Hand-over after my visit to a spraying contractor

He treats rice terraces, orchard edges and small plots that a tractor can't reach. He and several colleagues want a crop-spraying drone with six rotors, worked by one person from a pickup.

What they need:
- 10 litres of liquid a flight, sprayed out within 5 minutes over a strip about 3.5 m wide.
- 14 kg ready to fly without liquid, batteries included. 25 kg at take-off is the limit of their licence.
- 10 minutes of hover with a full tank.
- If one drive stops over the crop, the drone should still come down under control.
- For the road it must fit a space 1.0 x 1.0 m and 0.7 m high. Loose parts may lie beside it. Packing and unpacking must need no tools.
- Ready to fly, it may be 3 m wide at most, because they start from farm tracks.
- Between flights they refill it and change batteries where it stands, without taking anything else apart. People lean on it while they do this, and it must survive that.
- It flies in its own mist of crop chemicals and is rinsed with a hose every evening.

We expect to sell about 200 a year. It is a middle-priced product: the buyers compare prices, but they also count the days lost to a broken machine. How it is made, and by whom, is open.

# The design

**What 25 kg asks of a rotor**

At 25 kg each of six rotors carries 41 N in hover. If one stops, the opposite one must be throttled back too, and four are left with 61 N each. I therefore size each rotor for 75 N. A 624 mm propeller needs about 1.1 N m at 4,300 rpm for 42 N, and 2 N m at 5,800 rpm for 75 N.

A geared motor could be smaller, but its gears would run in chemical mist. I choose a direct outrunner of 170 rpm per volt, rated 1.2 N m and 2 N m at peak. That speed constant gives 0.056 N m per ampere, so 20 A in hover and 36 A at the peak.

Neighbouring rotor axes stand 700 mm apart, which leaves 76 mm between tips and puts opposite motors 1,400 mm apart.

Hover takes about 3,450 W. At 22.2 V that would be 155 A. Two six-cell packs in series give 44.4 V and 78 A, a quarter of the heat in the same leads.

**How hard a person can lean**

The skids stand 416 mm apart. A hand on a side motor tips the full craft at 245 N x 0.208 m / (0.700 - 0.208 m) = 104 N. So 104 N down at a motor is the worst handling load, and 82 N up covers full thrust with a margin. Empty, as at each refill, it tips at 66 N, and with the packs out at 50 N. The skids must stand wider and longer; how far, and what the arms then bear, has to be worked out.

**Folding into one metre**

Arms that fold sideways would have to lie along the lines between the hinges to fit one metre, and there they meet: the hinges are 355 mm apart, and a pod's far side lies 385 mm from its own hinge. The arms therefore fold down. The pivot is 489 mm above the ground, so a hinge less than 251 mm from the centre would drive the pod into the ground. At 355 mm the hanging pod clears it by 104 mm, and the folded craft is 854 mm across opposite arms.

The pivot lies 10 mm below the arm's axis, so thrust presses the upper butt faces together. A hand on the motor does the opposite: 35.9 N m, plus 2.9 N m from the arm's weight, over the 22.3 mm between pivot and latch, pulls the latch with 1.7 kN. That gives 123 MPa of shear in its 3 mm hardened dowels and about 187 MPa in the throat of the 7075 hook, which yields near 500 MPa. Bending governs the dowels: across the fork's 15.4 mm gap it comes to about 1,400 MPa, near the yield of such steel, so thicker ones have to be worked out. The hook is a 10 degree wedge. A thumb screw drives it home and bars it from opening.

The arm tubes are 6061, 30 x 1 mm. At the root collar 104 N x 487 mm over a section modulus of 639 mm³ makes 79 MPa. At the 3 mm drain hole it is 67 MPa, about 200 MPa at the hole's edge; 6061 yields at 240 MPa. Carbon tube of 30 x 1.5 mm would save only about 100 g over all six arms, so I stay with aluminium.

**A shallow sealed box in the middle**

Each arm brings 53 N m to the body's edge. A single 7075 plate, 46 mm wide there, would need 5.9 mm at 200 MPa and weigh 1.7 kg. Two plates of 1.2 and 1.5 mm, 42 mm apart, weigh 0.8 kg and take the moment, which has grown to 57 N m at the blocks' inner screws, as push and pull of about 1.3 kN. Milled blocks join them to the arms.

The gap becomes the electronics bay. Printed nylon panels bedded in sealant, foam seals and sealing grommets close its sides, and two 3 mm holes in the floor drain it. The antenna stands on a mast, away from the heavy currents.

**Liquid below, batteries in its roof**

Packs on top of the body would raise the centre of mass and cover the lid. I lay them in a recess in the tank's roof, under two straps, where they slide out forwards. A plain tank would also have its filler hidden under the body, so a spout carries the filler 250 mm behind the centre, beyond the body's edge.

The tank is HDPE, rotation-moulded with a 2.5 mm wall. Welded sheet would put long seams under sloshing liquid, and a blow mould is a heavy outlay for 200 a year. Four posts carry the tank. Flanges inside its roof take the load, so the welds there only seal.

**Booms that must come off**

The folded side arms hang 336 to 427 mm from the centre and reach down past the boom, which is 213 mm above the ground. A fixed boom would block them and be too wide for the pickup. Each half therefore plugs into a printed nylon socket, with a detent pin, a clamping lever and a hose coupling that shuts on both sides.

Four nozzles of 0.6 l/min empty 10 litres in 4.2 minutes. The bought diaphragm pump is rated 5 l/min and 3.5 bar. The sockets sit on rails between two bent hoops of 18 x 1.5 mm tube, which are the landing gear. Farm tracks aren't flat, so the legs hold the outer nozzles 106 mm and the lowest hose about 77 mm above the ground. Legs 60 mm shorter would leave 46 mm and 17 mm.

**Blades**

Folding blades let the rotor lie along its stowed arm. At 5,800 rpm a blade pulls its pivot with about 2.1 kN. Laid-up carbon is stiffer but costs handwork on every piece. With 1,200 of each hand a year, a mould for glass-filled nylon pays. A bonded bronze bush spreads the pull: 2.1 kN over 10 x 12 mm is 17.5 MPa.

**Making, wiring and service**

Plates, blocks, hinges and pods are milled, motor parts turned, straight tubes sawn and drilled. Pod covers are moulded like the blades, and the battery tray is bent sheet. Stators, magnets, bearings, controllers, packs, pump and nozzles are bought.

Two supply wires and a signal lead run inside each arm, through a 10 mm way between pivot and latch, with slack in the outer tube. The hollow arms would join the bay to the open pods, so a slit rubber plug closes each inner tube round its wires. It is pushed in from the bay's end before the arm goes on the plate. A 3 mm hole under the tube lets rinse water out. Pulling the red anti-spark plug cuts the craft's supply.

Arms are built up with their motors, then pegged and screwed to the bottom plate. Gear and tank go on with the frame upside down. The lid goes on after the booms, then the mast, the propellers and the packs. Blades come off with two screws per rotor. A whole arm means lifting the lid, with 43 screws: the price of a sealed, stiff box, which the buyers haven't been asked about.

**Check against the brief**

- 10 litres: the tank holds an estimated 10.7 litres to the brim. Not shown: what it holds below the neck, and what stays unsprayed, has to be measured. By mass it is missed, with 9.1 litres.
- 14 kg without liquid: missed. I estimate 15.9 kg; milled hinges and pods are the first places to save. They weigh about 1.6 kg in all, so motor parts, gear and tank must help to lose the 1.9 kg, and what wider and longer skids add.
- 25 kg at take-off: missed with 10 litres, at about 25.9 kg. Until weight comes out, the fill is limited to 9.1 litres, less whatever wider and longer skids add.
- Hover: 710 Wh / 3,450 W is 12.3 minutes to empty packs, so 10 minutes uses 81%. To be tested.
- 5 minutes of spraying: met, 4.2 minutes at the nozzles' rated flow.
- 3.5 m strip: to be tested. The outer nozzles are 2.31 m apart and 143 mm outside the side rotors' tips, so drift needs watching.
- One drive lost: thrust suffices, 61 of 75 N each, but the four working motors run above their rated torque, at about 1.6 N m. How long they bear that heat has to be worked out. Yaw is lost: neighbours turn opposite ways, so the four can't correct it without tilting the craft. The flight controller is set to let it turn and to hold it level on the way down, which is to be tested.
- Road size: met as drawn, 0.86 x 0.78 x 0.68 m with the booms off. The new skids must keep within 1.0 x 1.0 m. Nothing on the craft ties the folded blades, so six slip-on holders come with it.
- No tools: met, with thumb screws, levers, pins and couplings.
- 3 m wide: met, 2.58 m.
- Leaning: missed, it tips too easily. Tube and hook hold 104 N by calculation; the dowels in bending are near yield and must be thicker. They, the hinge halves and the pod clamp are to be load-tested.
- Refill in place: met, the filler's cap lies 36 mm beyond the plates. Battery change in place: to be tested. No piece has to be unscrewed, but a cord across the packs is untied first, and the straps are reached through a 63 mm gap between tank and body.
- Chemicals and rinsing: to be tested, above all whether the plugs round the arms' wires keep rinse water out of the bay. The strength of moist nylon blades is to be tested too.
- Price: not costed. Parts and work at 200 a year have to be, before release.
- Days lost to repair: not shown. Changing an arm has to be timed.
- One person: to be tested, by lifting the 15.9 kg craft off the pickup and fitting the booms alone.

The model that follows has neither the wider and longer skids, the thicker dowels nor the savings in weight yet, and the blade holders aren't drawn. Skids, dowels, descent on four rotors, weight, price, the rinsing test and the strength tests of blades and arms hold up its release.

design.py (build123d, millimetres) builds the pieces and their assembly, and ends with product, the parts list, where each made piece names the folder of its shop programs. Its other words: bodies: what moves as one, the first standing still; joins: how the copies of a body hold; joints: a tree, each at 0 in the pose drawn; stops: copies that meet at the end of a range; springs: their two ends; cables: drawn only; order: each copy with the way it comes from, and how far; show: about six seconds of the product at work; carries: the load of its use; yearly: how many are made in a year; spec: the ratings, loads, sizes and flows of such a product; drives: what moves each axis; tools: tool points with their payload; balances: it walks, flies, swims or balances. Part 1 of 4:

FILE: design.py
"""Six-rotor crop sprayer with a 10 litre tank, folding arms, folding blades and a four-nozzle boom."""
import math

from build123d import *


UP = (Align.CENTER, Align.CENTER, Align.MIN)
DOWN = (Align.CENTER, Align.CENTER, Align.MAX)
FROM_X = (Align.MIN, Align.CENTER, Align.CENTER)
CUT = Mode.SUBTRACT
PITCH = {3: 0.5, 4: 0.7, 5: 0.8, 6: 1}  # ISO metric coarse
CLEAR = {3: 3.2, 4: 4.3, 5: 5.3}  # ISO 273 fine clearance holes
SINK = {3: 6.8, 4: 9.0}  # countersinks for ISO 10642
LEAD_IN = 0.5

# Layout
ARM_COUNT = 6
ARM_ANGLES = [k * 360 // ARM_COUNT for k in range(ARM_COUNT)]
MOTOR_R, HINGE_R, ARM_Z = 700, 355, 499

PLATE_R, PLATE_FLAT, PLATE_CORNER, ROOF_T, FLOOR_T, BAY = 189, 46, 4, 1.2, 1.5, 42
FLOOR_Z, ROOF_Z = ARM_Z - BAY / 2, ARM_Z + BAY / 2
SEAL_T, SEAL_FITTED = 3, 2  # closed-cell foam between each panel and the top plate
PANEL_R, PANEL_T, PANEL_H = 168, 1.5, BAY - SEAL_FITTED
PANEL_FLANGE, PANEL_GAP = 4.5, 0.15  # the panels' flanges are bedded in sealant on the bottom plate and the root blocks
PEG_X, PEG_D, PEG_H, PEG_HOLE = 50, 2.7, 1.3, 3  # they locate the panels
WEEP_HOLES, WEEP_D = ((0, -157), (0, 157)), 3  # they drain the bay and vent the barometer
SPACER_D, PILLAR_D, SPACER_R, SPACER_THREAD = 6, 8, (100, 120), 8
PORT_AT, PORT_SIZE, PORT_SCREWS = (-9, 0), (8, 18), ((-25, 0), (25, 0))
LEAD_HOLES, LEAD_D = ((12, 9.5), (4, -11.5)), 6.5
GROMMET_HOLE, GROMMET_D, GROMMET_FLANGE = 10, 14, 2
STATUS_AT, RECEIVER_AT, SENSOR_LEAD_D = (43, 9), (21, 9), 4
FLOOR_SOCKETS, FLOOR_SOCKET_D, FLOOR_SOCKET_H, LEAD_PLUG = ((142, -45), (-142, -45)), 10, 8, (11, 26)  # sealed M8 sockets for pump and flow sensor

# Root block
BLOCK_L, BLOCK_W, COLLAR_L, BLOCK_SOCKET, BLOCK_WAY = 47, 36, 24, 48, 27
BLOCK_SCREWS = [(x, y) for x in (-41, -7) for y in (-14, 14)]
BLOCK_THREAD, BLOCK_BOLT_X, BLOCK_CLAMP_X = 6.5, 12, -37
WAIST_X, WAIST_W, WAIST_NOTCH = -24, 18, 24
BLOCK_PEGS, BLOCK_PEG_D = ((WAIST_X, 0), (-7, 0)), 5  # they locate the arm on the bottom plate

TUBE_D, TUBE_WALL, SOCKET_D, SLEEVE_D, SLEEVE_FLATS = 30, 1, 30.1, 34, 33.4
ARM_SEAL_AT, ARM_SEAL_L, ARM_SEAL_PRESS, TUBE_WEEP = 10, 8, 0.2, 125  # a plug shuts the inner tube off from the bay, and a hole drains it; both from the tube's inner end
ARM_WIRES = ((2.2, 4.2, 3.5), (-2.2, 4.2, 3.5), (0, 7.8, 2.4))  # y, z and diameter in the plug

# Folding joint, x from its butt faces and z from the arm's axis
KNUCKLE_W, KNUCKLE_R, END_WALL = 28, 3, 2
FORK_KNUCKLE, FORK_L, FORK_BOLT_X = 23, 58, -44
TONGUE_KNUCKLE, TONGUE_L, TONGUE_BOLT_X = 16, 50, 37
LUG_R, LUG_TOP, LUG_BACK, PIVOT_D = 7, 6.3, 0.2, 6
PIVOT_Z = LUG_R - SLEEVE_D / 2
TONGUE_W, NOTCH_TOP, NOTCH_R = 12, -2, 2.25
BUSH_D, BUSH_L, BUSH_FLANGE, BUSH_FLANGE_T, BUSH_PRESS = 8, 6, 12, 1, 0.04  # flanged plain bush 6 x 8 x 6
WAY_D, WAY_Z, LINER_L, POD_LINER_L, LINER_WALL = 10, 2, 18, 8, 0.5  # the wires' way through the joint
FOLD, LATCH_OPEN, LOCK_OPEN = (0, 90), 20, 2160

# The pivot is a brake. Two nested disc springs draw the pin's shoulder, a shim and the bushes' flanges against the far cheek with 1 kN.
# Its 2.6 N m stop a dropped arm (2.9 N m when level) half way down, and keep a folded one folded.
SHIM_T, SHIM_ROOM, DISC_D, DISC_T, DISC_RISE, DISC_COUNT = 1, 0.4, (6.2, 12.5), 0.7, 0.13, 2  # DIN 988 shim; DIN 2093 springs, which rise 0.3 when free
FLANGE_Y = TONGUE_W / 2 + BUSH_FLANGE_T
FORK_GAP = (-FLANGE_Y - SHIM_T - SHIM_ROOM, FLANGE_Y)
PIN_FLATS, PIN_HEAD_T, PIN_STEP_D, PIN_STEP_L, PIN_L, PIN_THREAD, PIN_PLAY = 10, 3, 8, 6.5, 31, 9, 0.04

# The latch's hook is a wedge that locks itself. A thumb screw through its tail drives it down, which draws the butt faces tight with 0.8 kN,
# takes up wear, and keeps the latch from being pressed open.
LATCH_T, LATCH_SLOT, SLOT_FLOOR, FORK_SLOT_X, TONGUE_SLOT_X = 13.6, 14, 9, -23, 16
DOWEL_D, DOWEL_HOLE, LATCH_BORE, LATCH_PIN, CATCH_PIN = 3, 2.98, 3.05, (-4.5, 12.1), (6, 12.3)  # ISO 8734 dowels
LATCH_TAIL, LATCH_UNDER, LATCH_BUTTON, LATCH_BACK, LATCH_NOSE = -19.5, 14.2, 21.5, 19.5, 14
WEDGE, HOOK_THROAT, HOOK_TIP, HEEL_PLAY = 10, 14.7, 9.9, 0.3
LOCK_L, LOCK_HEAD = 16, (16, 3.5)  # DIN 653 thumb screw M4; the spring lies round it
SPRING_X, SPRING_D, SPRING_WIRE, SPRING_COILS, SPRING_FREE, SPRING_POCKET, SPRING_SEATS = -14.5, 7.5, 0.6, 2.5, 11, 8, (0.8, 2)  # 4.8 N as fitted
SPRING_FITTED = LATCH_UNDER - SLOT_FLOOR + sum(SPRING_SEATS)

# Pod, x outward from the motor's axis and z from the arm's axis
POD_R, POD_WALL, DECK_TOP, DECK_T = 39.5, 2, 3, 4
POD_BOTTOM, DECK_UNDER = -SLEEVE_D / 2, DECK_TOP - DECK_T
NECK_X, NECK_BLEND, BELL_ROOM, CLAMP_L = -44, 6.5, 40.5, 44
EAR_Y, EAR_H, SLIT, SLIT_SAW, SLIT_END = -25.5, 12, 1.5, 40, (-65, -33)
PINCH_SCREWS, PINCH_SEAT, PINCH_BORE, POD_BOLT_X = ((-81, -21), (-63, -21)), 5, 6.2, -65
POD_WAY_Z = -7.5
POD_TRIM_HOLE = 5  # in the tube: the pod turns 3.8 degrees each way round its bolt, and is levelled on the built frame before it is pinched
BOSS_CIRCLE, BOSS_R, BOSS_BLEND, BOSS_THREAD = 32, 4, 3.25, 7
BOSS_WEB = POD_R - POD_WALL - BOSS_CIRCLE
PILOT_D, PILOT_H = 18.9, 1.5
PHASE_AT, PHASE_SEAT_D, PHASE_GROMMET, PHASE_LEAD_D = (0, 27), 15, 7, 3  # the phase leads' grommet, in a seat that thins the deck to its groove
ESC_X, ESC_SIZE, ESC_SCREWS, ESC_PAD = 4, (44, 36, 10.2), ((-14, 0), (21, 0)), 0.5
ESC_SUPPLY, ESC_SIGNAL, ESC_BLOCK, PHASE_PITCH = (4.2, -7), (10.5, -3), (20, 12, 6.3), 6.2  # its sockets: y and z on the inner end, and a block below for the phases
COVER_H, COVER_WALL, COVER_ROUND, NUB_D, NUB_H, DRAIN_D = 5, 2, 4, (10, 5), 7, 2
LAMP_X, LAMP_SIZE = -36, (20, 26, 11)

# Motor, z from the pod's deck
BEARING_BORE, BEARING_D, BEARING_W, BEARING_RING = 8, 19, 6, 11.5  # ball bearing 698
BALL_CIRCLE, BALL_D, BALL_PLAY = 13.5, 3, 0.04
BEARING_SEAT = 18.99  # J7, a light press that leaves the bearings their play; retaining compound keeps the outer rings from creeping
PRELOAD = (8.2, 11, 0.8)  # three-turn wave washer on the upper inner ring: bore, outside, height as fitted; drawn as one ring
BASE_D, BASE_T, BASE_TUBE_D, BASE_H, BASE_SHOULDER, BASE_CIRCLE = 41, 7, 24, 24, 16.5, 16
BEARING_Z = (5, BASE_H - BEARING_W)
STATOR_D, STATOR_H, STATOR_SLOTS, POLES, AIR_GAP, MAGNET_T, YOKE_D = 62, 15, 24, 28, 0.4, 2.8, 72
BELL_D, BELL_SKIRT, BELL_STEP, BELL_CAP_D, BELL_TOP, BELL_CEILING = 77, 1.5, 25, 75, 31, 27
RING_Z, RING_H, BELL_INNER = 6, 17, 68
BELL_HUB_D, BELL_HUB_TOP, HUB_SCREW_X = 34, 33, 12
WINDOW_COUNT, WINDOW_R, SPOKE_W, WINDOW_CORNER = 6, (19, 32), 7, 3.25
SHAFT_SEAT_D, SHAFT_PRESS, SHAFT_PLAY, SHAFT_HEAD_D, SHAFT_HEAD_T, SHAFT_RECESS, SHAFT_END = 11, 0.03, 0.01, 14, 1.5, 1.7, 2.5
CIRCLIP_GROOVE, CIRCLIP_W, CIRCLIP_T = 7.6, 0.9, 0.8  # DIN 471 circlip 8
CIRCLIP_Z, SHAFT_SHOULDER = BEARING_Z[0] - CIRCLIP_T, BASE_H + PRELOAD[2]

# Propeller, 624 across: 42 N at 4300 rpm and 1.1 N m in hover, 75 N at 5800 rpm and the motor's 2 N m, where a blade pulls 2.1 kN.
# Blades are paired within 0.05 g, and each rotor is balanced to G6.3 by sanding a tip.
PIVOT_SPAN, BAR_W, BAR_T, CAP_BAR_T, POST_D, POST_PLAY, POST_SPIGOT, POST_THREAD = 37, 20, 5, 3, 10, 0.04, 1, 10
ROOT_D, ROOT_H, ROOT_BORE, WASHER_D, WASHER_T = 25, 12, 13.1, (10.3, 19), 0.5
ROOT_BUSH = (POST_D, 13, ROOT_H)  # sintered bronze bush 10 x 13 x 12, bonded in the eye
WAVE_D, WAVE_T, WAVE_H, WAVE_BOSS = (14.3, 18.6), 0.3, 1, (14, 0.6)  # wave washer, and the boss that centres it and takes the thrust
POST_GAP = ROOT_H + 2 * WASHER_T + WAVE_H
BLADE_ROWS = [  # distance from the pivot; y of leading and trailing edge; thickness; z of leading and trailing edge; land of the edges
    (0, 12, -12, 10.6, 0, 0, 9), (14, 11.5, -13.5, 8.4, 0.3, -0.3, 5.5), (28, 12.5, -19, 6, 3, -4.2, 2.4), (43, 15, -28, 4.6, 5.5, -8.5, 1.1),
    (62, 18, -35, 4.2, 5.5, -8.7, 0.9), (85, 18, -35, 4, 5.1, -6.2, 0.9), (115, 18, -31, 3.6, 4.4, -3.4, 0.9), (150, 16, -26, 3.2, 3.8, -1.3, 0.9),
    (185, 14, -21, 2.8, 3.6, 0.3, 0.9), (220, 11, -17, 2.4, 3.4, 1.1, 0.9), (248, 8, -13, 2, 3.1, 1.6, 0.9), (266, 4, -10, 1.8, 2.8, 1.8, 0.9), (275, -1, -7, 1.5, 2.3, 1.9, 0.9)]
BLADE_CAMBER = 0.035
CORE_GROOVES, CORE_L, CORE_W, CORE_TOP = ((6.5, -7, 11), (10, 0, 6), (6.5, 7, 3)), 30, 1.8, 1.5  # start and slope of the grooves that core the neck from below, along the pull, and fade out
CLOCKWISE = (0, 2, 4)  # the arms whose rotors turn clockwise, seen from above
HUB_ANGLES = (162, -152, -106, -58, -113, -143)
BLADE_FOLDS = ((-87, 97), (88, -94), (-96, -119), (-38, -126), (104, -62), (41, 89))
BLADE_SWING = (154, 128)  # forward until it meets its fellow, and back until it meets the hub bar

# Antenna
MAST_Y, MAST_D, MAST_WALL, MAST_L, MAST_TIE_Z = 118, 8, 1, 136, 82
MAST_FOOT_D, MAST_FOOT_T, MAST_BOSS_D, MAST_BOSS_H, MAST_CONE, MAST_FLOOR = 30, 3, 14, 31, (22, 10), 7
MAST_CIRCLE, MAST_SET_Z = 11, 14
SEAT_D, SEAT_T, SEAT_BOSS_D, SEAT_H, SEAT_SOCKET = 22, 2, 14, 12, 9
ANTENNA_D, ANTENNA_H = 53, 14

# Electronics in the bay
BOARD_R, BOARD_T, BOARD_POST, DECK_POST, INSULATOR_T = 56, 2, 4, 15, 0.5
BOARD_Z = FLOOR_Z + INSULATOR_T + BOARD_POST
BOARD_HOLES = [(x, y) for x in (-38, 38) for y in (-22, 22)]
XT60_R, XT60_SHOULDER, XT60_PITCH, XT60_HOLE = 47, 7.65, 7.2, 2.7  # XT60PW-F board socket
MAIN_PADS, MAIN_HOLE, PUMP_PADS, AVIONICS_PADS = ((8, -45), (-8, -45)), 5, (7, 46), (-7, 46)
AVIONICS_DECK, AVIONICS_DECK_T, CONTROLLER, TAPE_T = (88, 56), 2, (58, 38, 13), 2
POWER_MODULE_AT, POWER_MODULE = (14, -108), (22, 40, 16)

# Plugs; those at the pods' end of the arms' harness pass the liners one by one
SIGNAL_PLUG, SIGNAL_IN, XH_SOCKET, XH_PLUG, XH_PITCH = (6.2, 4.2, 7), 4, (7.4, 5.8, 7), (5.8, 4.1, 8), 2.5
PLUS_BULLET, BULLET, BULLET_PIN, BULLET_SLEEVE = 4, 3.5, 7, 10  # the plus bullet fits no other socket
CONTROLLER_SOCKETS = {  # the way that its side faces, and the place along it
    "arm 1": (0, 0), "arm 2": (90, -18), "arm 3": (90, 18), "arm 4": (180, 0), "arm 5": (270, -18), "arm 6": (270, 18),
    "pump": (0, -10), "antenna": (90, 0), "flow": (180, -10), "receiver": (180, 10), "port": (270, -9), "supply": (270, 0), "lamp": (270, 9)}

# Landing gear
LEG_D, LEG_WALL, SKID_WALL, LEG_BORE, SPLAY, BEND_R = 18, 1.5, 1, 18.1, 5.5, 65
CLAMP_W, CLAMP_SPAN, CLAMP_T, CLAMP_GAP, CLAMP_SCREW = 12, 36, 13, 0.5, 13
CLAMP_X = (PLATE_R + BLOCK_CLAMP_X) * math.cos(math.radians(60))
HOOP_Y = (PLATE_R + BLOCK_CLAMP_X) * math.sin(math.radians(60)) - CLAMP_SCREW
HOOP_Z = FLOOR_Z - FLOOR_T - CLAMP_T - CLAMP_GAP
RAIL_X, RAIL_Z, SKID_Z, SKID_L = 189, 213, 17, 350
TEE_D, TEE_END, TEE_COLLAR, SPIGOT_D, SPIGOT_L, SPIGOT_SCREW = 24, 12, 16, 14.9, 24, 12
RAIL_L = 2 * (HOOP_Y - TEE_COLLAR)
FOOT_D, FOOT_L, FOOT_END, FOOT_BORE = 34, 38, 5, 17.2
TIE_Z, TIE_BORE, WRAP_D, WRAP_L = 405, 7, 9, 146

# Tank
TANK_TOP, TANK_BOTTOM, TANK_WALL, TANK_ROUND = 413, 243, 2.5, 6
TANK_W, TANK_WING_L, TANK_NOSE_W, TANK_FRONT, TANK_SHOULDER, TANK_REAR = 320, 200, 220, -148, 120, 298
TANK_SIDE_Z, TANK_CHIN, TANK_TAIL, TANK_KEEL_W, SUMP_W, SUMP_FRONT = 313, (-118, 308), (75, 370), 100, 74, -142
RECESS_W, RECESS_Z, RECESS_REAR, RECESS_DRAFT = 170, 374, 85, 3
HANGERS = [(x, y) for x in (-128, 128) for y in (-70, 70)]
TRAY_SCREWS = [(x, y) for x in (-45, 45) for y in (-115, 45)]
TANK_BOSS_D, TANK_BOSS_T, TANK_BOSS_HOLE, TANK_BOSS_THREAD = 26, 2, 12, 14  # spin-weld boss with a blind M5 insert
HANGER_D, HANGER_BORE, HANGER_TOP, HANGER_BOLT_Z = 16, 13.5, 10, 12  # the tank comes off by four cross bolts, from outside
HANGER_L = FLOOR_Z - FLOOR_T - TANK_TOP
BACKING_D, BACKING_T, STUB_D, STUB_H = 46, (3, 7), 13.3, 22  # the tank's roof lies on the hanger bosses' flanges, so that their welds only seal
LASHING_Z, LASHING_EYE, LASHING_GAP = 396, (18, 6, 5), (7, 3)  # eyes for a cord, one under each front hanger
FILLER_Y, FILLER_HOLE, FILLER_BORE, FILLER_FLANGE, FILLER_THREAD, FILLER_PITCH, FILLER_H = 250, 64, 58, (82, 3), 70, 6, 22  # buttress thread S70 x 6, DIN 71; clear of the body
NECK_SPIGOT, NECK_RELIEF, CAP_RELIEF = 4, (66, 2), (70.6, 4)  # reliefs: diameter, width
CAP_D, CAP_H, CAP_TOP, GASKET_D, GASKET_T, VENT_D = 78, 21, 3, 70.4, 2, 6
SEAL_LAND, FLUTE_COUNT, FLUTE_D, FLUTE_DEEP, FLUTE_H = (30.5, 31.5), 12, 12, 1.2, 13  # the neck's narrow land lets a hand squeeze the gasket
BASKET_D, BASKET_H, BASKET_SEAT = (54, 44), 55, 16  # the basket's rim lies on a ledge in the neck
OUTLET_Y, OUTLET_HOLE, OUTLET_L, OUTLET_BARB_Z = 45, 20, 28, -13
DRAIN_THREAD, DRAIN_PITCH, DRAIN_L, DRAIN_SEAL, STRAINER_H = 16, 1.5, 9, (22, 1.5, 1.25), 24  # seal: outside, thickness, as squeezed
STRAINER_SEAT, COLLAR_H, COLLAR_PLAY = 14.2, 4, 0.2  # the plug's collar passes through the drain's thread to its seat

# Battery tray and packs
TRAY_T, TRAY_W, LIP_W, LIP_BOTTOM, BEND_INNER = 1.2, 163, 186, 310, 2
TRAY_Z, TRAY_FRONT = RECESS_Z + TANK_BOSS_T, TANK_FRONT - 1
FOAM_T, PACK, PACK_FRONT = 5, (76, 220, 56), -140
TRAY_REAR, UPSTAND_H, PACK_GAP = PACK_FRONT + PACK[1] + 0.5, 22, 0.5  # the packs are pushed home against the tray's upstand
TRAY_WINDOWS, TRAY_WINDOW = [(x, -28) for x in (-48, 0, 48)] + [(0, -110), (0, 50)], (34, 48, 8)
BATTERY_PLUG, BATTERY_PIN = (10, 21), (7, 14)  # 7 mm bullet connector: diameter and length of each half, and of the pin
PACK_Z = TRAY_Z + TRAY_T + FOAM_T
STRAP_Y, STRAP_W, STRAP_T, STRAP_SLOT = (-70, 15), 20, 0.8, (2, 24)

BOOM_D, BOOM_WALL, BOOM_TIP, BOOM_DROOP, NOZZLE_X = 16, 1, 1292, 1.4, (410, 1155)
SOCKET_BODY_D, SOCKET_IN, SOCKET_OUT, SOCKET_HUB, SOCKET_FLOOR = 25, 44, 54, (27, 28), 12
SADDLE_D, SADDLE_BOLTS, SADDLE_SEAT, SADDLE_CAP_TOP, PRINT_PLAY = 26, (-21, -38), 11.5, -4, 0.1  # two bolts and a cap clamp the cross tube
BOOM_PIN_X, BOOM_PIN_D, BOOM_PIN_HOLE, BOOM_PIN_GRIP, BOOM_PIN_BOSS, SLIT_FROM = 21, 5, 5.2, 30, (9, -14, 15.5), 30  # a detent pin keeps the boom in, and its nozzles down
PIN_SHOULDER, PIN_TAB, PIN_EYE, PIN_RING = (8, 2), (3, 8), (2.4, 7.3), (10.25, 0.75)  # the detent pin: across and high; its ring's radii
LEVER_AT, SOCKET_EAR = (44, 14.5), (16, 15, 20)  # ear: length, width, height
LEVER_STUD, NUT_TRAP = 20, (7.3, 2.5)  # the trap keeps the lever's nut from turning: across flats, depth
BOOM_L, BOOM_PULL = BOOM_TIP - RAIL_X - SOCKET_FLOOR - 3, 550
CROSS_L = 2 * (RAIL_X - SOCKET_FLOOR) - 1
RING_D, RING_W, RING_BORE, RING_FOOT, RING_FOOT_W, RING_EAR, RING_EAR_H, RING_SLIT, RING_SCREW = 23, 20, 16.1, 15, 14, 20, 12, 2, 15.5
NOZZLE_INLET, NOZZLE_PORT, NOZZLE_NOSE, NOZZLE_THREAD = 7, 42, 38, 16
NOZZLE_STUD, NOZZLE_NUT, NOZZLE_DROP = 10, 2.5, RING_FOOT + 4  # a lock nut holds the body with its ports along the boom
COUPLING_PORT, COUPLING_COLLAR, COUPLING_D, COUPLING_L, COUPLING_NOSE = 22, 4, 14, 28, (8, 10)  # both halves shut as the boom is pulled
SUCTION_D, FEED_D, THIN_D, PUSH_IN, WATERWAY, CLIP_W = 14, 8, 6, 11, 4.5, 5  # hoses, and how deep they sit in a push-in port
TEE_ARM, SENSOR_END, HOSE_SAG = 19, 22, 70

# Pump
PUMP_Y, PUMP_FOOT, PUMP_CLAMP_X = -48, 26, 22
PUMP_SCREWS = [(x, y) for x in (-25, 25) for y in (-22, 22)]
PUMP_FACE, HEAD_L, HEAD_SIZE, HEAD_SEAT, SWITCH_L, SWITCH_Z = -35, 42, (52, 48), 2, 16, -8
HEAD_SCREWS = [(y, z) for y in (-21, 21) for z in (-19, 19)]
SWITCH_SCREWS = ((-12, 2), (12, 2))
BRACKET_T, BRACKET_W, BRACKET_REAR, BRACKET_FRONT, APRON_H = 2, 74, 10, -82, 34
BRACKET_Z = RAIL_Z + RING_FOOT


def polar(r, angle):
    return r * math.cos(math.radians(angle)), r * math.sin(math.radians(angle))


def turned_by(points, angle):
    return [tuple(Vector(p).rotate(Axis.Z, angle))[:2] for p in points]


def at(place, *point):
    return [round(v, 3) for v in (place * Pos(*point)).position]


def way(place, *direction):
    return [round(v, 5) for v in (place * Pos(*direction)).position - place.position]


def leg_x(z):
    return RAIL_X + (RAIL_Z - z) * math.tan(math.radians(SPLAY))


def along_leg(z):
    """Length of a leg's axis from the corner of the hoop down to a height."""
    return (HOOP_Z - z) / math.cos(math.radians(SPLAY))


def tapped_hole(d, depth):
    """A blind tapped hole, down from each location, drilled three pitches deeper."""
    Cylinder(d / 2, depth, align=DOWN, mode=CUT)
    Cylinder((d - PITCH[d]) / 2, depth + 3 * PITCH[d], align=DOWN, mode=CUT)


def circles(shape, radius):
    return shape.edges().filter_by(GeomType.CIRCLE).filter_by(lambda e: abs(e.radius - radius) < 1e-3)


PLATE_SCREWS = [p for a in ARM_ANGLES for p in turned_by([(PLATE_R + x, y) for x, y in BLOCK_SCREWS], a)]
SPACERS = [polar(r, a) for a in ARM_ANGLES for r in SPACER_R]
HOOP_CLAMPS = [(x, y) for y in (-HOOP_Y, HOOP_Y) for x in (-CLAMP_X, CLAMP_X)]
CLAMP_HOLES = [(x, y + math.copysign(1, y) * s) for s in (CLAMP_SCREW, -CLAMP_SCREW) for x, y in HOOP_CLAMPS]
PILLARS = CLAMP_HOLES[4:]
FLUTES = [polar((CAP_D + FLUTE_D) / 2 - FLUTE_DEEP, 360 * i / FLUTE_COUNT) for i in range(FLUTE_COUNT)]
MAST_HOLES = [polar(MAST_CIRCLE, a) for a in (90, 210, 330)]
MAST_SPACERS = [(x, MAST_Y + y) for x, y in MAST_HOLES]  # the mast stands on both plates, which keeps its first mode (90 Hz) above the rotors' hover speeds
PANEL_PEG_HOLES = [p for a in ARM_ANGLES for p in turned_by([(x, PANEL_T - PANEL_R) for x in (-PEG_X, PEG_X)], a)]
BLOCK_PEG_HOLES = [p for a in ARM_ANGLES for p in turned_by([(PLATE_R + x, y) for x, y in BLOCK_PEGS], a)]
BASE_SCREWS = [polar(BASE_CIRCLE, a) for a in (45, 135, 225, 315)]
COVER_SCREWS = [polar(BOSS_CIRCLE, a) for a in (0, 120, 240)]
PIVOTS = ((PIVOT_SPAN, 0), (-PIVOT_SPAN, 0))
HUB_SCREWS = ((HUB_SCREW_X, 0), (-HUB_SCREW_X, 0))
INNER_FROM = PLATE_R + COLLAR_L - BLOCK_SOCKET
INNER_L = HINGE_R - FORK_KNUCKLE - END_WALL - INNER_FROM
INNER_HOLES = (PLATE_R + BLOCK_BOLT_X - INNER_FROM, HINGE_R + FORK_BOLT_X - INNER_FROM)
OUTER_FROM = HINGE_R + TONGUE_KNUCKLE + END_WALL
OUTER_L = MOTOR_R + NECK_X - OUTER_FROM
OUTER_HOLES = (HINGE_R + TONGUE_BOLT_X - OUTER_FROM, MOTOR_R + POD_BOLT_X - OUTER_FROM)
LEG_END = along_leg(SKID_Z) - TEE_COLLAR
LEG_HOLES = (along_leg(RAIL_Z), LEG_END - SPIGOT_SCREW)
STRAP_X = PACK[0] + PACK_GAP / 2 + STRAP_T / 2
STRAP_SLOTS = [(x, y) for x in (-STRAP_X, STRAP_X) for y in STRAP_Y]


# ---------------------------------------------------------------- centre body

def body_plate(t):
    """What both plates share."""
    with BuildPart() as plate:
        with BuildSketch() as outline:
            Polygon(*[p for a in ARM_ANGLES for p in turned_by([(PLATE_R, -PLATE_FLAT / 2), (PLATE_R, PLATE_FLAT / 2)], a)], align=None)
            fillet(outline.vertices(), PLATE_CORNER)
        extrude(amount=t)
        with Locations(*PLATE_SCREWS, *SPACERS, *MAST_SPACERS):
            Hole(CLEAR[3] / 2)
    return plate.part


def make_top_plate():
    with BuildPart() as plate:
        add(body_plate(ROOF_T))
        with Locations(*PILLARS):
            Hole(CLEAR[4] / 2)
    return plate.part


def make_bottom_plate():
    with BuildPart() as plate:
        add(body_plate(FLOOR_T))
        for places, d in ((BOARD_HOLES, CLEAR[3]), (CLAMP_HOLES, CLEAR[4]), (HANGERS, CLEAR[5]), (FLOOR_SOCKETS, FLOOR_SOCKET_D + 0.2),
                          (PANEL_PEG_HOLES, PEG_HOLE), (BLOCK_PEG_HOLES, BLOCK_PEG_D + 0.1), (WEEP_HOLES, WEEP_D)):
            with Locations(*places):
                Hole(d / 2)
    return plate.part


def panel_plan(gap, face):
    """A wall of the bay from above, y outward; its ends follow the sides of two root blocks."""
    half = lambda y: ((PANEL_R + y) / 2 - BLOCK_W / 2 - gap) / math.cos(math.radians(30))
    with BuildSketch() as plan:
        Polygon((half(face), face), (-half(face), face), (-half(-PANEL_FLANGE), -PANEL_FLANGE), (half(-PANEL_FLANGE), -PANEL_FLANGE), align=None)
    return plan.sketch


def make_side_panel():
    """y upward from the arms' axes, z outward."""
    with BuildPart() as panel:
        extrude(Plane.XZ.offset(BAY / 2) * panel_plan(PANEL_GAP, PANEL_T), -PANEL_H)
        extrude(Plane.XZ.offset(BAY / 2 - PANEL_T) * panel_plan(PANEL_GAP + PANEL_T, 0), 2 * PANEL_T - PANEL_H, mode=CUT)
        with Locations(*[Pos(x, -BAY / 2, -PANEL_T) * Rot(90, 0, 0) for x in (-PEG_X, PEG_X)]):
            Cone(PEG_D / 2, PEG_D / 2 - 0.3, PEG_H, align=UP)
    return panel.part


def make_panel_seal():
    with BuildPart() as seal:
        extrude(panel_plan(-PANEL_GAP, PANEL_T), SEAL_T)
    return seal.part


def make_receiver_panel():
    with BuildPart() as panel:
        add(make_side_panel())
        with Locations(RECEIVER_AT):
            Hole(GROMMET_HOLE / 2)
    return panel.part


def make_front_panel():
    with BuildPart() as panel:
        add(make_side_panel())
        for places, d in ((LEAD_HOLES, GROMMET_HOLE), (PORT_SCREWS, CLEAR[3]), ([STATUS_AT], GROMMET_HOLE)):
            with Locations(*places):
                Hole(d / 2)
        with BuildSketch():
            with Locations(PORT_AT):
                RectangleRounded(*PORT_SIZE, 2)
        extrude(amount=PANEL_T, mode=CUT)
    return panel.part


def standoff(d, screw):
    with BuildPart() as spacer:
        Cylinder(d / 2, BAY, align=UP)
        chamfer(circles(spacer, d / 2), 0.3)
        with Locations(Pos(0, 0, BAY), Rot(180, 0, 0)):
            tapped_hole(screw, SPACER_THREAD)
    return spacer.part


def make_plate_spacer():
    return standoff(SPACER_D, 3)


def make_gear_pillar():  # it shares a hoop's load between both plates
    return standoff(PILLAR_D, 4)


def sleeve_section():
    """The outside of a tube socket, with two flats for its cross bolt."""
    with BuildSketch() as section:
        Circle(SLEEVE_D / 2)
        Rectangle(SLEEVE_FLATS, 2 * SLEEVE_D, mode=Mode.INTERSECT)
    return section.sketch


def make_root_block():
    with BuildPart() as block:
        with BuildSketch():
            Rectangle(BLOCK_L, BLOCK_W, align=(Align.MAX, Align.CENTER))
            with Locations((WAIST_X, WAIST_W), (WAIST_X, -WAIST_W)):
                RectangleRounded(WAIST_NOTCH, WAIST_W + 4, 8.5, mode=CUT)
        extrude(amount=BAY / 2, both=True)
        extrude(Plane.YZ * sleeve_section(), COLLAR_L)
        with Locations(Plane.YZ.offset(COLLAR_L)):
            Cylinder(SOCKET_D / 2, BLOCK_SOCKET, align=DOWN, mode=CUT)
            Hole(BLOCK_WAY / 2)
        chamfer(circles(block, SOCKET_D / 2).sort_by(Axis.X)[-1], LEAD_IN)
        with Locations(Pos(0, 0, BAY / 2), Pos(0, 0, -BAY / 2) * Rot(180, 0, 0)):
            with Locations(*BLOCK_SCREWS):
                tapped_hole(3, BLOCK_THREAD)
        with Locations(*[(x, y, -BAY / 2) for x, y in BLOCK_PEGS]):
            Cylinder(BLOCK_PEG_D / 2, PEG_H, align=DOWN)
        chamfer(circles(block, BLOCK_PEG_D / 2).group_by(Axis.Z)[0], 0.3)
        with Locations((BLOCK_CLAMP_X, 0, 0)):  # M4 for a hoop clamp
            Cylinder(2, BAY, align=DOWN, mode=CUT)
        with Locations(Pos(BLOCK_BOLT_X, 0, 0) * Rot(90, 0, 0)):
            Hole(CLEAR[3] / 2)
    return block.part


def make_avionics_deck():
    with BuildPart() as deck:
        with BuildSketch():
            RectangleRounded(*AVIONICS_DECK, 6)
            with Locations(*BOARD_HOLES):
                Circle(CLEAR[3] / 2, mode=CUT)
        extrude(amount=AVIONICS_DECK_T)
    return deck.part


def make_distribution_board():
    with BuildPart() as board:
        Cylinder(BOARD_R, BOARD_T, align=UP)
        pins = [p for a in ARM_ANGLES for p in turned_by([(XT60_R - XT60_SHOULDER, side * XT60_PITCH / 2) for side in (-1, 1)], a)]
        for places, d in ((BOARD_HOLES, CLEAR[3]), (MAIN_PADS, MAIN_HOLE), (pins, XT60_HOLE)):
            with Locations(*places):
                Hole(d / 2)
    return board.part


def make_board_insulator():  # between the board's solder tails and the bottom plate
    with BuildPart() as sheet:
        Cylinder(BOARD_R + 4, INSULATOR_T, align=UP)
        with Locations(*BOARD_HOLES):
            Hole(CLEAR[3] / 2)
    return sheet.part


def make_mast_base():
    with BuildPart() as base:
        with BuildSketch(Plane.XZ):
            Polygon((0, 0), (MAST_FOOT_D / 2, 0), (MAST_FOOT_D / 2, MAST_FOOT_T - LEAD_IN), (MAST_FOOT_D / 2 - LEAD_IN, MAST_FOOT_T),
                    (MAST_BOSS_D / 2, MAST_FOOT_T), (MAST_BOSS_D / 2, MAST_CONE[0]), (MAST_CONE[1] / 2, MAST_BOSS_H), (0, MAST_BOSS_H), align=None)
        revolve(axis=Axis.Z)
        with Locations((0, 0, MAST_FLOOR)):
            Cylinder(MAST_D / 2 + 0.05, MAST_BOSS_H, align=UP, mode=CUT)
        with Locations(*MAST_HOLES):
            Hole(CLEAR[3] / 2)
        with Locations(Pos(0, 0, MAST_SET_Z) * Rot(-90, 0, 0)):  # M3 set screw
            Cylinder(1.5, MAST_BOSS_D, align=UP, mode=CUT)
    return base.part


def make_mast():
    with BuildPart() as mast:
        Cylinder(MAST_D / 2, MAST_L, align=UP)
        Hole(MAST_D / 2 - MAST_WALL)
    return mast.part


def make_antenna_seat():
    with BuildPart() as seat:
        Cylinder(SEAT_BOSS_D / 2, SEAT_H, align=UP)
        with Locations((0, 0, SEAT_H)):
            Cylinder(SEAT_D / 2, SEAT_T, align=DOWN)
        chamfer(circles(seat, SEAT_BOSS_D / 2).sort_by(Axis.Z)[0], 1.5)
        Cylinder(MAST_D / 2 + 0.05, SEAT_SOCKET, align=UP, mode=CUT)
        with Locations(Pos(0, 0, SEAT_SOCKET / 2 + LEAD_IN) * Rot(-90, 0, 0)):  # M3 set screw
            Cylinder(1.5, SEAT_BOSS_D, align=UP, mode=CUT)
    return seat.part


# ---------------------------------------------------------------- arms

def drilled_tube(d, wall, length, holes=()):
    """A tube along x from 0. Holes go right through: place, diameter, angle from upright."""
    with BuildPart() as tube:
        with BuildSketch(Plane.YZ):
            Circle(d / 2)
            Circle(d / 2 - wall, mode=CUT)
        extrude(amount=length)
        for x, size, angle in holes:
            with Locations(Pos(x, 0, 0) * Rot(angle, 0, 0)):
                Cylinder(size / 2, 2 * d, mode=CUT)
    return tube.part


INNER_TUBE = (TUBE_D, TUBE_WALL, INNER_L, [(x, CLEAR[3], 90) for x in INNER_HOLES])
OUTER_TUBE = (TUBE_D, TUBE_WALL, OUTER_L, [(OUTER_HOLES[0], CLEAR[3], 90), (OUTER_HOLES[1], POD_TRIM_HOLE, 0)])


def make_inner_tube():
    with BuildPart() as tube:
        add(drilled_tube(*INNER_TUBE))
        with Locations((TUBE_WEEP, 0, 0)):  # through the lower wall only
            Cylinder(WEEP_D / 2, TUBE_D, align=DOWN, mode=CUT)
    return tube.part


def make_outer_tube():
    return drilled_tube(*OUTER_TUBE)


def hinge_half(way, knuckle, length, bolt_x, slot_x, dowel):
    """What fork and tongue share. way: the side of the butt faces on which the socket lies."""
    with BuildPart() as half:
        with BuildSketch(Plane.YZ):
            RectangleRounded(KNUCKLE_W, SLEEVE_D, KNUCKLE_R)
        extrude(amount=knuckle, both=True)
        with BuildSketch(Plane.XZ):  # the lug, seen from the side
            with Locations((way * LUG_BACK, PIVOT_Z)):
                Circle(LUG_R)
            with Locations((0, PIVOT_Z + LUG_TOP)):
                Rectangle(4 * LUG_R, LUG_R, align=(Align.CENTER, Align.MIN), mode=CUT)
            with Locations((way * knuckle / 2, 0)):
                Rectangle(knuckle, SLEEVE_D)
        extrude(amount=KNUCKLE_W, both=True, mode=Mode.INTERSECT)
        extrude(Plane.YZ.offset(way * knuckle) * sleeve_section(), way * (length - knuckle))
        with Locations(Pos(way * length, 0, 0) * Rot(0, way * 90, 0)):
            Cylinder(SOCKET_D / 2, length - knuckle - END_WALL, align=DOWN, mode=CUT)
        chamfer(circles(half, SOCKET_D / 2).sort_by(Axis.X, reverse=way < 0)[-1], LEAD_IN)
        with Locations(Pos(0, 0, WAY_Z) * Rot(0, 90, 0)):
            Hole(WAY_D / 2)
        with BuildSketch(Plane.XY.offset(SLOT_FLOOR)):  # slot for the latch
            RectangleRounded(2 * abs(slot_x), LATCH_SLOT, NOTCH_R)
        extrude(amount=SLEEVE_D, mode=CUT)
        for (x, z), d in (((bolt_x, 0), CLEAR[3]), (dowel, DOWEL_HOLE)):
            with Locations(Pos(x, 0, z) * Rot(90, 0, 0)):
                Hole(d / 2)
    return half.part


def make_hinge_fork():
    with BuildPart() as fork:
        add(hinge_half(-1, FORK_KNUCKLE, FORK_L, FORK_BOLT_X, FORK_SLOT_X, LATCH_PIN))
        with Locations((0, sum(FORK_GAP) / 2, 0)):  # room for the tongue, the wires and the latch's heel
            Box(2 * LUG_R, FORK_GAP[1] - FORK_GAP[0], 2 * SLEEVE_D, mode=CUT)
        with Locations(Pos(0, 0, PIVOT_Z) * Rot(90, 0, 0)):
            Hole(PIVOT_D / 2)
            Cylinder(PIN_STEP_D / 2, KNUCKLE_W, align=UP, mode=CUT)
        chamfer(circles(fork, PIN_STEP_D / 2).sort_by(Axis.Y)[0], 0.3)
        with Locations((SPRING_X, 0, SLOT_FLOOR)):
            Cylinder(SPRING_POCKET / 2, SPRING_SEATS[0], align=DOWN, mode=CUT)
    return fork.part


def make_hinge_tongue():
    with BuildPart() as tongue:
        add(hinge_half(1, TONGUE_KNUCKLE, TONGUE_L, TONGUE_BOLT_X, TONGUE_SLOT_X, CATCH_PIN))
        with BuildSketch(Plane.YZ.offset(LUG_R)):  # room for the fork's lugs
            with Locations((TONGUE_W / 2, NOTCH_TOP)):
                RectangleRounded(KNUCKLE_W, SLEEVE_D, NOTCH_R, align=(Align.MIN, Align.MAX))
            mirror(about=Plane.YZ)
        extrude(amount=-2 * LUG_R, mode=CUT)
        with Locations(Pos(0, 0, PIVOT_Z) * Rot(90, 0, 0)):
            Hole(BUSH_D / 2)
    return tongue.part


def make_latch():
    """Drawn flat: x along the arm, y upward. The hook's face is an arc that meets the catch pin at the wedge angle."""
    normal = (Vector(CATCH_PIN) - Vector(LATCH_PIN)).rotate(Axis.Z, WEDGE) * math.cos(math.radians(WEDGE))
    centre, face_r, heel = Vector(CATCH_PIN) - normal, normal.length + DOWEL_D / 2, HEEL_PLAY - LUG_R
    root, tip = (centre.X + math.sqrt(face_r**2 - (y - centre.Y)**2) for y in (HOOK_THROAT, HOOK_TIP))
    corners = [  # x, y, radius
        (tip, HOOK_TIP, 0.2), (tip + 0.8, HOOK_TIP, 0.3), (LATCH_NOSE, 14.6, 0.5), (LATCH_NOSE, LATCH_BACK, 2), (-5, LATCH_BACK, 6), (-10, LATCH_BUTTON, 3),
        (LATCH_TAIL, LATCH_BUTTON, 1.5), (LATCH_TAIL, LATCH_UNDER, 0.8), (-9.2, LATCH_UNDER, 1.6), (heel, 10.6, 2), (heel, 7.8, 0.4), (-4, 7.8, 1), (-0.5, 11, 2),
        (2, HOOK_THROAT, 2), (root, HOOK_THROAT, 1.6)]
    with BuildPart() as latch:
        with BuildSketch() as side:
            with BuildLine():
                Polyline(*[(x, y) for x, y, _ in corners])
                RadiusArc((root, HOOK_THROAT), (tip, HOOK_TIP), face_r)
            make_face()
            for x, y, r in corners:
                fillet(side.vertices().sort_by_distance((x, y, 0))[0], r)
            with Locations(LATCH_PIN):
                Circle(LATCH_BORE / 2, mode=CUT)
        extrude(amount=LATCH_T / 2, both=True)
        with Locations(Pos(SPRING_X, LATCH_UNDER, 0) * Rot(90, 0, 0)):
            Cylinder(SPRING_POCKET / 2, SPRING_SEATS[1], align=DOWN, mode=CUT)
            Hole(2)  # M4 for the lock screw
    return latch.part


def make_latch_spring():
    with BuildPart() as spring:
        Cylinder(SPRING_D / 2, SPRING_FITTED, align=UP)
        Hole(SPRING_D / 2 - SPRING_WIRE)
    return spring.part


def make_pivot_pin():
    """The shoulder bears at z = 0, and the head stands clear of the fork."""
    with BuildPart() as pin:
        Cylinder((PIN_STEP_D - PIN_PLAY) / 2, PIN_STEP_L, align=UP)
        Cylinder((PIVOT_D - PIN_PLAY) / 2, PIN_L, align=DOWN)
        chamfer(pin.edges().filter_by(GeomType.CIRCLE).sort_by(Axis.Z)[0], 0.6)
        with BuildSketch(Plane.XY.offset(PIN_STEP_L)):
            RegularPolygon(PIN_FLATS / 2, 6, major_radius=False)
        extrude(amount=PIN_HEAD_T)
    return pin.part


# ---------------------------------------------------------------- pods and motors

def make_pod_housing():
    mouth = NECK_X - CLAMP_L
    with BuildPart() as pod:
        with BuildSketch(Plane.XY.offset(POD_BOTTOM)) as plan:
            Circle(POD_R)
            with Locations((NECK_X, EAR_Y)):
                Rectangle(-NECK_X, SLEEVE_D / 2 - EAR_Y, align=(Align.MIN, Align.MIN))
            fillet(plan.vertices().filter_by(lambda v: NECK_X + 1 < v.X < 0 and abs(v.Y) > 1), NECK_BLEND)
        extrude(amount=SLEEVE_D)
        with Locations((0, 0, DECK_TOP)):  # room for the motor
            Cylinder(BELL_ROOM, SLEEVE_D, align=UP, mode=CUT)
            with Locations((NECK_X + 6, 0, 0)):
                Box(2 * POD_R, 2 * POD_R, SLEEVE_D, align=(Align.MIN, Align.CENTER, Align.MIN), mode=CUT)
            Cylinder(PILOT_D / 2, PILOT_H, align=UP)
        with BuildSketch(Plane.YZ.offset(NECK_X)) as clamp:  # the sleeve runs out to its pinch ear
            Circle(SLEEVE_D / 2)
            reach, lean = math.hypot(EAR_Y, EAR_H / 2), math.degrees(math.atan2(EAR_H / 2, EAR_Y))
            y, z = polar(SLEEVE_D / 2, lean - math.degrees(math.acos(SLEEVE_D / 2 / reach)))
            Polygon((y, z), (EAR_Y, EAR_H / 2), (EAR_Y, -EAR_H / 2), (y, -z), align=None)
            Rectangle(2 * SLEEVE_D, SLEEVE_FLATS, mode=Mode.INTERSECT)
        extrude(amount=-CLAMP_L)
        with Locations(Plane.YZ.offset(mouth)):
            Cylinder(SOCKET_D / 2, CLAMP_L, align=UP, mode=CUT)
            with Locations((0, POD_WAY_Z)):
                Cylinder(WAY_D / 2, CLAMP_L + 14, align=UP, mode=CUT)
        chamfer(circles(pod, SOCKET_D / 2).sort_by(Axis.X)[0], LEAD_IN)
        with BuildSketch(Plane.XY.offset(DECK_UNDER)) as room:  # the controller's room
            Circle(POD_R - POD_WALL)
            with PolarLocations(BOSS_CIRCLE + BOSS_WEB / 2, len(COVER_SCREWS)):
                SlotCenterToCenter(BOSS_WEB, 2 * BOSS_R, mode=CUT)
            fillet(room.vertices().filter_by(lambda v: Vector(v.X, v.Y).length > POD_R - POD_WALL - 0.1), BOSS_BLEND)
        extrude(amount=-SLEEVE_D, mode=CUT)
        with Locations(*[Pos(x, y, POD_BOTTOM) * Rot(180, 0, 0) for x, y in COVER_SCREWS]):
            tapped_hole(3, BOSS_THREAD)
        with Locations(*[Pos(x, y, DECK_UNDER) * Rot(180, 0, 0) for x, y in BASE_SCREWS]):
            Cylinder(CLEAR[4] / 2, 2 * DECK_T, align=DOWN, mode=CUT)
            Cone(0, SINK[4] / 2, SINK[4] / 2, align=DOWN, mode=CUT)
        for places, d in ((ESC_SCREWS, 3), ([PHASE_AT], GROMMET_HOLE), ([(POD_BOLT_X, 0)], CLEAR[3]), (PINCH_SCREWS, 3)):
            with Locations(*places):
                Hole(d / 2)
        with Locations((*PHASE_AT, DECK_UNDER + PANEL_T)):
            Cylinder(PHASE_SEAT_D / 2, DECK_T, align=UP, mode=CUT)
        with Locations(*PINCH_SCREWS):
            Cylinder(CLEAR[3] / 2, SLEEVE_D, align=UP, mode=CUT)
            with Locations((0, 0, PINCH_SEAT)):
                Cylinder(PINCH_BORE / 2, SLEEVE_D, align=UP, mode=CUT)
        with BuildSketch():  # the slit, as a slitting saw leaves it
            SlotCenterPoint((mouth, SLIT_END[1]), SLIT_END, SLIT_SAW)
        extrude(amount=SLIT / 2, both=True, mode=CUT)
    return pod.part


def cover_outside():
    """The pod's cover before it is hollowed; its rim lies at z = 0."""
    with BuildPart() as cover:
        Cone(POD_R - 0.1, POD_R, COVER_H, align=DOWN)
        fillet(cover.edges().filter_by(GeomType.CIRCLE).sort_by(Axis.Z)[0], COVER_ROUND)
        with Locations((0, 0, -COVER_H)):
            Cone(NUB_D[1] / 2, NUB_D[0] / 2, NUB_H, align=DOWN)
        with Locations(*[Pos(x, y, -COVER_H) * Rot(180, 0, 0) for x, y in COVER_SCREWS]):
            Cone(CLEAR[3] / 2, CLEAR[3] / 2 + 0.1, COVER_H, align=DOWN, mode=CUT)
            Cone(0, SINK[3] / 2, SINK[3] / 2, align=DOWN, mode=CUT)
        with BuildSketch(Plane.XY.offset(-COVER_H)):  # notch for the lamp
            with Locations((LAMP_X, 0)):
                RectangleRounded(LAMP_SIZE[0] + 1.2, LAMP_SIZE[1] + 1.2, 2.6)
        extrude(amount=COVER_H, taper=3, mode=CUT)
    return cover.part


def make_pod_cover():
    with BuildPart() as cover:
        add(cover_outside())
        with BuildSketch():
            Circle(POD_R - POD_WALL)
            with PolarLocations(BOSS_CIRCLE + BOSS_WEB / 2, len(COVER_SCREWS)):
                SlotCenterToCenter(BOSS_WEB, 2 * BOSS_R + 1, mode=CUT)
        extrude(amount=COVER_WALL - COVER_H, taper=1, mode=CUT)
        with Locations((0, 0, COVER_WALL - COVER_H)):  # the nub drains the pod
            Cone(DRAIN_D / 2, NUB_D[0] / 2 - 1.5, NUB_H + COVER_WALL, align=DOWN, mode=CUT)
    return cover.part


def make_motor_base():
    with BuildPart() as base:
        Cylinder(BASE_D / 2, BASE_T, align=UP)
        Cylinder(BASE_TUBE_D / 2 - 0.02, BASE_H, align=UP)
        Hole(BASE_SHOULDER / 2)
        Cylinder(BEARING_SEAT / 2, BEARING_Z[0] + BEARING_W, align=UP, mode=CUT)
        with Locations((0, 0, BEARING_Z[1])):
            Cylinder(BEARING_SEAT / 2, BEARING_W, align=UP, mode=CUT)
        rims = base.edges().filter_by(GeomType.CIRCLE).group_by(Axis.Z)
        chamfer(rims[0] + rims[-1], LEAD_IN)
        with Locations(*BASE_SCREWS):
            Hole(2)
    return base.part

def make_motor_bell():
    with BuildPart() as bell:
        with BuildSketch(Plane.XZ):
            bore, seat = SHAFT_SEAT_D / 2, YOKE_D / 2 + 0.03
            Polygon((bore, BELL_CEILING), (BELL_INNER / 2, BELL_CEILING), (BELL_INNER / 2, RING_Z + RING_H), (seat, RING_Z + RING_H),
                    (seat, BELL_SKIRT + LEAD_IN), (seat + LEAD_IN, BELL_SKIRT), (BELL_D / 2 - LEAD_IN, BELL_SKIRT), (BELL_D / 2, BELL_SKIRT + LEAD_IN),
                    (BELL_D / 2, BELL_STEP), (BELL_CAP_D / 2, BELL_STEP + 1), (BELL_CAP_D / 2, BELL_TOP - 1), (BELL_CAP_D / 2 - 1, BELL_TOP),
                    (BELL_HUB_D / 2, BELL_TOP), (BELL_HUB_D / 2, BELL_HUB_TOP), (bore + LEAD_IN, BELL_HUB_TOP), (bore, BELL_HUB_TOP - LEAD_IN), align=None)
        revolve(axis=Axis.Z)
        with BuildSketch(Plane.XY.offset(BELL_CEILING)) as windows:
            Circle(WINDOW_R[1])
            Circle(WINDOW_R[0], mode=CUT)
            with PolarLocations(sum(WINDOW_R) / 2, WINDOW_COUNT):
                Rectangle(WINDOW_R[1], SPOKE_W, mode=CUT)
            fillet(windows.vertices(), WINDOW_CORNER)
        extrude(amount=BELL_TOP - BELL_CEILING, mode=CUT)
        with Locations(*HUB_SCREWS):
            Hole(2)
    return bell.part


def make_motor_shaft():
    with BuildPart() as shaft:
        with BuildSketch(Plane.XZ):
            r, seat, head, top = (BEARING_BORE - SHAFT_PLAY) / 2, (SHAFT_SEAT_D + SHAFT_PRESS) / 2, SHAFT_HEAD_D / 2, BELL_HUB_TOP + SHAFT_HEAD_T
            Polygon((0, SHAFT_END), (r - 0.4, SHAFT_END), (r, SHAFT_END + 0.4), (r, CIRCLIP_Z), (CIRCLIP_GROOVE / 2, CIRCLIP_Z), (CIRCLIP_GROOVE / 2, CIRCLIP_Z + CIRCLIP_W),
                    (r, CIRCLIP_Z + CIRCLIP_W), (r, SHAFT_SHOULDER), (seat - 0.3, SHAFT_SHOULDER), (seat, SHAFT_SHOULDER + 0.8), (seat, BELL_HUB_TOP), (head, BELL_HUB_TOP),
                    (head, top - 0.4), (head - 0.4, top), (0, top), align=None)
        revolve(axis=Axis.Z)
    return shaft.part


# ---------------------------------------------------------------- propellers

def make_hub_bar():
    with BuildPart() as bar:
        with BuildSketch():
            SlotCenterToCenter(2 * PIVOT_SPAN, BAR_W)
            with Locations(*HUB_SCREWS):
                Circle(CLEAR[4] / 2, mode=CUT)
        extrude(amount=BAR_T)
        with Locations(*PIVOTS):
            Cylinder((POST_D - POST_PLAY) / 2, BAR_T + POST_GAP + POST_SPIGOT, align=UP)
        chamfer(circles(bar, (POST_D - POST_PLAY) / 2).group_by(Axis.Z)[-1], 0.3)
        with Locations(*[(x, y, BAR_T + POST_GAP + POST_SPIGOT) for x, y in PIVOTS]):
            tapped_hole(4, POST_THREAD)
        Cylinder(SHAFT_HEAD_D / 2 + 0.05, SHAFT_RECESS, align=UP, mode=CUT)  # centres on the shaft's head
    return bar.part


def make_cap_bar():
    with BuildPart() as bar:
        with BuildSketch() as plan:
            with Locations(*PIVOTS):
                Circle(BAR_W / 2)
            Rectangle(2 * PIVOT_SPAN, 0.6 * BAR_W)
            fillet(plan.vertices().filter_by(lambda v: abs(v.X) < PIVOT_SPAN), 8)
            with Locations(*PIVOTS):
                Circle(CLEAR[4] / 2, mode=CUT)
        extrude(amount=CAP_BAR_T)
        with Locations(*[(x, y, -WAVE_BOSS[1]) for x, y in PIVOTS]):
            Cylinder(WAVE_BOSS[0] / 2, WAVE_BOSS[1], align=UP)
            Cylinder(POST_D / 2, WAVE_BOSS[1] + POST_SPIGOT, align=UP, mode=CUT)
    return bar.part


def camber_point(row, u):
    """The point of a blade section's mean line at the share u of its chord."""
    x, y_lead, y_trail, _, z_lead, z_trail, _ = row
    bow = 4 * BLADE_CAMBER * (y_lead - y_trail) * u * (1 - u) * min(1, x / BLADE_ROWS[3][0]) ** 2
    return Vector(x, y_lead + (y_trail - y_lead) * u, z_lead + (z_trail - z_lead) * u + bow)


def blade_section(row):
    """An aerofoil with lands on both edges, where the mould parts; toward the root they widen until the neck is nearly as full as the eye."""
    thick, land = row[3], row[6]
    shares = (0, 0.04, 0.12, 0.3, 0.5, 0.75, 1)
    fullness = (0, 0.42, 0.78, 1, 0.88, 0.5, 0)
    upper, lower = ([camber_point(row, u) + Vector(0, 0, side * (land + (thick - land) * f) / 2) for u, f in zip(shares, fullness)] for side in (1, -1))
    steps = list(range(len(shares)))
    return Face(Wire([Edge.make_spline(upper, parameters=steps), Edge.make_line(upper[-1], lower[-1]), Edge.make_spline(lower[::-1], parameters=steps), Edge.make_line(lower[0], upper[0])]))


def blade_grooves():
    with BuildPart() as grooves:
        for x, y, slope in CORE_GROOVES:
            with BuildSketch(Plane(Pos(x, y, CORE_TOP) * Rot(0, slope, 0))):
                SlotCenterPoint((CORE_L / 2, 0), (0, 0), CORE_W)
            with BuildSketch(Plane(Pos(x, y, -ROOT_H))):
                SlotCenterPoint((CORE_L / 2, 0), (0, 0), CORE_W + 0.6)
            loft()
    return grooves.part


def make_blade_ccw():
    with BuildPart() as blade:
        loft([blade_section(row) for row in BLADE_ROWS])
        with BuildSketch():
            Circle(ROOT_D / 2)
        extrude(amount=ROOT_H / 2, both=True, taper=1)
        Hole(ROOT_BORE / 2)
        add(blade_grooves(), mode=CUT)
    return blade.part


def make_blade_cw():
    with BuildPart() as blade:
        add(mirror(make_blade_ccw(), Plane.XZ, mode=Mode.PRIVATE))
    return blade.part


# ---------------------------------------------------------------- landing gear

def make_hoop():
    """Its top bar lies along x through the origin."""
    corner, down = leg_x(HOOP_Z), Vector(math.sin(math.radians(SPLAY)), 0, -math.cos(math.radians(SPLAY)))
    on_leg = lambda side, s: Vector(side * (corner + down.X * s), 0, down.Z * s)
    with BuildPart() as hoop:
        with BuildLine() as axis:
            FilletPolyline(on_leg(-1, LEG_END), on_leg(-1, 0), on_leg(1, 0), on_leg(1, LEG_END), radius=BEND_R)
        with BuildSketch(Plane(on_leg(1, LEG_END), z_dir=down)):
            Circle(LEG_D / 2)
            Circle(LEG_D / 2 - LEG_WALL, mode=CUT)
        sweep(path=axis.line)
        chamfer(circles(hoop, LEG_D / 2).group_by(Axis.Z)[0], LEAD_IN)
        with Locations(*[Pos(on_leg(side, s)) * Rot(90, 0, 0) for side in (-1, 1) for s in LEG_HOLES]):
            Cylinder(CLEAR[4] / 2, 2 * LEG_D, mode=CUT)
    return hoop.part


def make_hoop_clamp():
    """One half; the tube lies along x through the origin."""
    with BuildPart() as clamp:
        with BuildSketch(Plane.YZ):
            with Locations((0, CLAMP_GAP)):
                Rectangle(CLAMP_SPAN, CLAMP_T, align=(Align.CENTER, Align.MIN))
            Circle(LEG_D / 2, mode=CUT)
        extrude(amount=CLAMP_W / 2, both=True)
        with Locations((0, CLAMP_SCREW), (0, -CLAMP_SCREW)):
            Hole(CLEAR[4] / 2)
    return clamp.part


def make_tube_tee():
    """One tube passes through along y; the spigot, along z, plugs into the other."""
    with BuildPart() as tee:
        with BuildSketch(Plane.XZ):
            top, r = TEE_COLLAR + SPIGOT_L, TEE_D / 2
            Polygon((0, -TEE_END), (r - 2, -TEE_END), (r, 2 - TEE_END), (r, TEE_COLLAR - LEAD_IN), (r - LEAD_IN, TEE_COLLAR), (SPIGOT_D / 2, TEE_COLLAR),
                    (SPIGOT_D / 2, top - 1), (SPIGOT_D / 2 - 1, top), (0, top), align=None)
        revolve(axis=Axis.Z)
        with Locations(Pos(0, 0, -TEE_END) * Rot(180, 0, 0)):
            tapped_hole(4, TEE_END + TEE_COLLAR + 3)
            Cylinder(CLEAR[4] / 2, TEE_END, align=DOWN, mode=CUT)
            Cone(0, SINK[4] / 2, SINK[4] / 2, align=DOWN, mode=CUT)
        for z, d in ((0, LEG_BORE), (TEE_COLLAR + SPIGOT_SCREW, 4)):
            with Locations(Pos(0, 0, z) * Rot(90, 0, 0)):
                Hole(d / 2)
    return tee.part


RAIL = (LEG_D, LEG_WALL, RAIL_L, [(SPIGOT_SCREW, CLEAR[4], SPLAY), (RAIL_L - SPIGOT_SCREW, CLEAR[4], SPLAY), (RAIL_L / 2, CLEAR[3], 0)])
SKID = (LEG_D, SKID_WALL, SKID_L, [(SKID_L / 2 + y, CLEAR[4], 0) for y in (-HOOP_Y, HOOP_Y)])


def make_rail():
    return drilled_tube(*RAIL)


def make_skid():
    return drilled_tube(*SKID)


def make_foot():
    """The skid's end lies at z = 0."""
    with BuildPart() as foot:
        with Locations((0, 0, FOOT_END)):
            Cylinder(FOOT_D / 2, FOOT_L, align=DOWN)
        fillet(circles(foot, FOOT_D / 2).sort_by(Axis.Z)[-1], 8)
        Cylinder(FOOT_BORE / 2, FOOT_L, align=DOWN, mode=CUT)
        chamfer(circles(foot, FOOT_BORE / 2).sort_by(Axis.Z)[0], 1)
    return foot.part


# ---------------------------------------------------------------- tank and battery tray

def tank_form():
    """The tank's outside before its edges are rounded."""
    with BuildPart() as tank:
        with BuildSketch(Plane.XZ):  # the bottom falls toward the keel
            Polygon((0, TANK_TOP), (0, TANK_BOTTOM), (TANK_KEEL_W / 2, TANK_BOTTOM), (TANK_W / 2, TANK_SIDE_Z), (TANK_W / 2, TANK_TOP), align=None)
            mirror(about=Plane.YZ)
        extrude(amount=TANK_REAR, both=True)
        with BuildSketch():  # wings between the hoops, nose, and the spout that takes the filler out from under the body
            Rectangle(TANK_W, TANK_WING_L)
            with Locations((0, TANK_SHOULDER)):
                Rectangle(TANK_NOSE_W, 2 * TANK_REAR, align=(Align.CENTER, Align.MAX))
            Rectangle(TANK_KEEL_W, 2 * TANK_REAR)
        extrude(amount=TANK_TOP, mode=Mode.INTERSECT)
        with BuildSketch(Plane.YZ):  # chin and tail
            Polygon((TANK_FRONT, TANK_TOP), (TANK_FRONT, TANK_CHIN[1]), (TANK_CHIN[0], TANK_BOTTOM), (TANK_TAIL[0], TANK_BOTTOM),
                    (TANK_REAR, TANK_TAIL[1]), (TANK_REAR, TANK_TOP), align=None)
        extrude(amount=TANK_W, both=True, mode=Mode.INTERSECT)
        with Locations((0, SUMP_FRONT, TANK_BOTTOM)):
            Box(SUMP_W, -SUMP_FRONT, TANK_SIDE_Z - TANK_BOTTOM, align=(Align.CENTER, Align.MIN, Align.MIN))
        with BuildSketch(Plane.XY.offset(RECESS_Z)):
            with Locations((0, RECESS_REAR)):
                Rectangle(RECESS_W, TANK_REAR, align=(Align.CENTER, Align.MAX))
        extrude(amount=TANK_TOP - RECESS_Z + 1, taper=-RECESS_DRAFT, mode=CUT)
    return tank.part
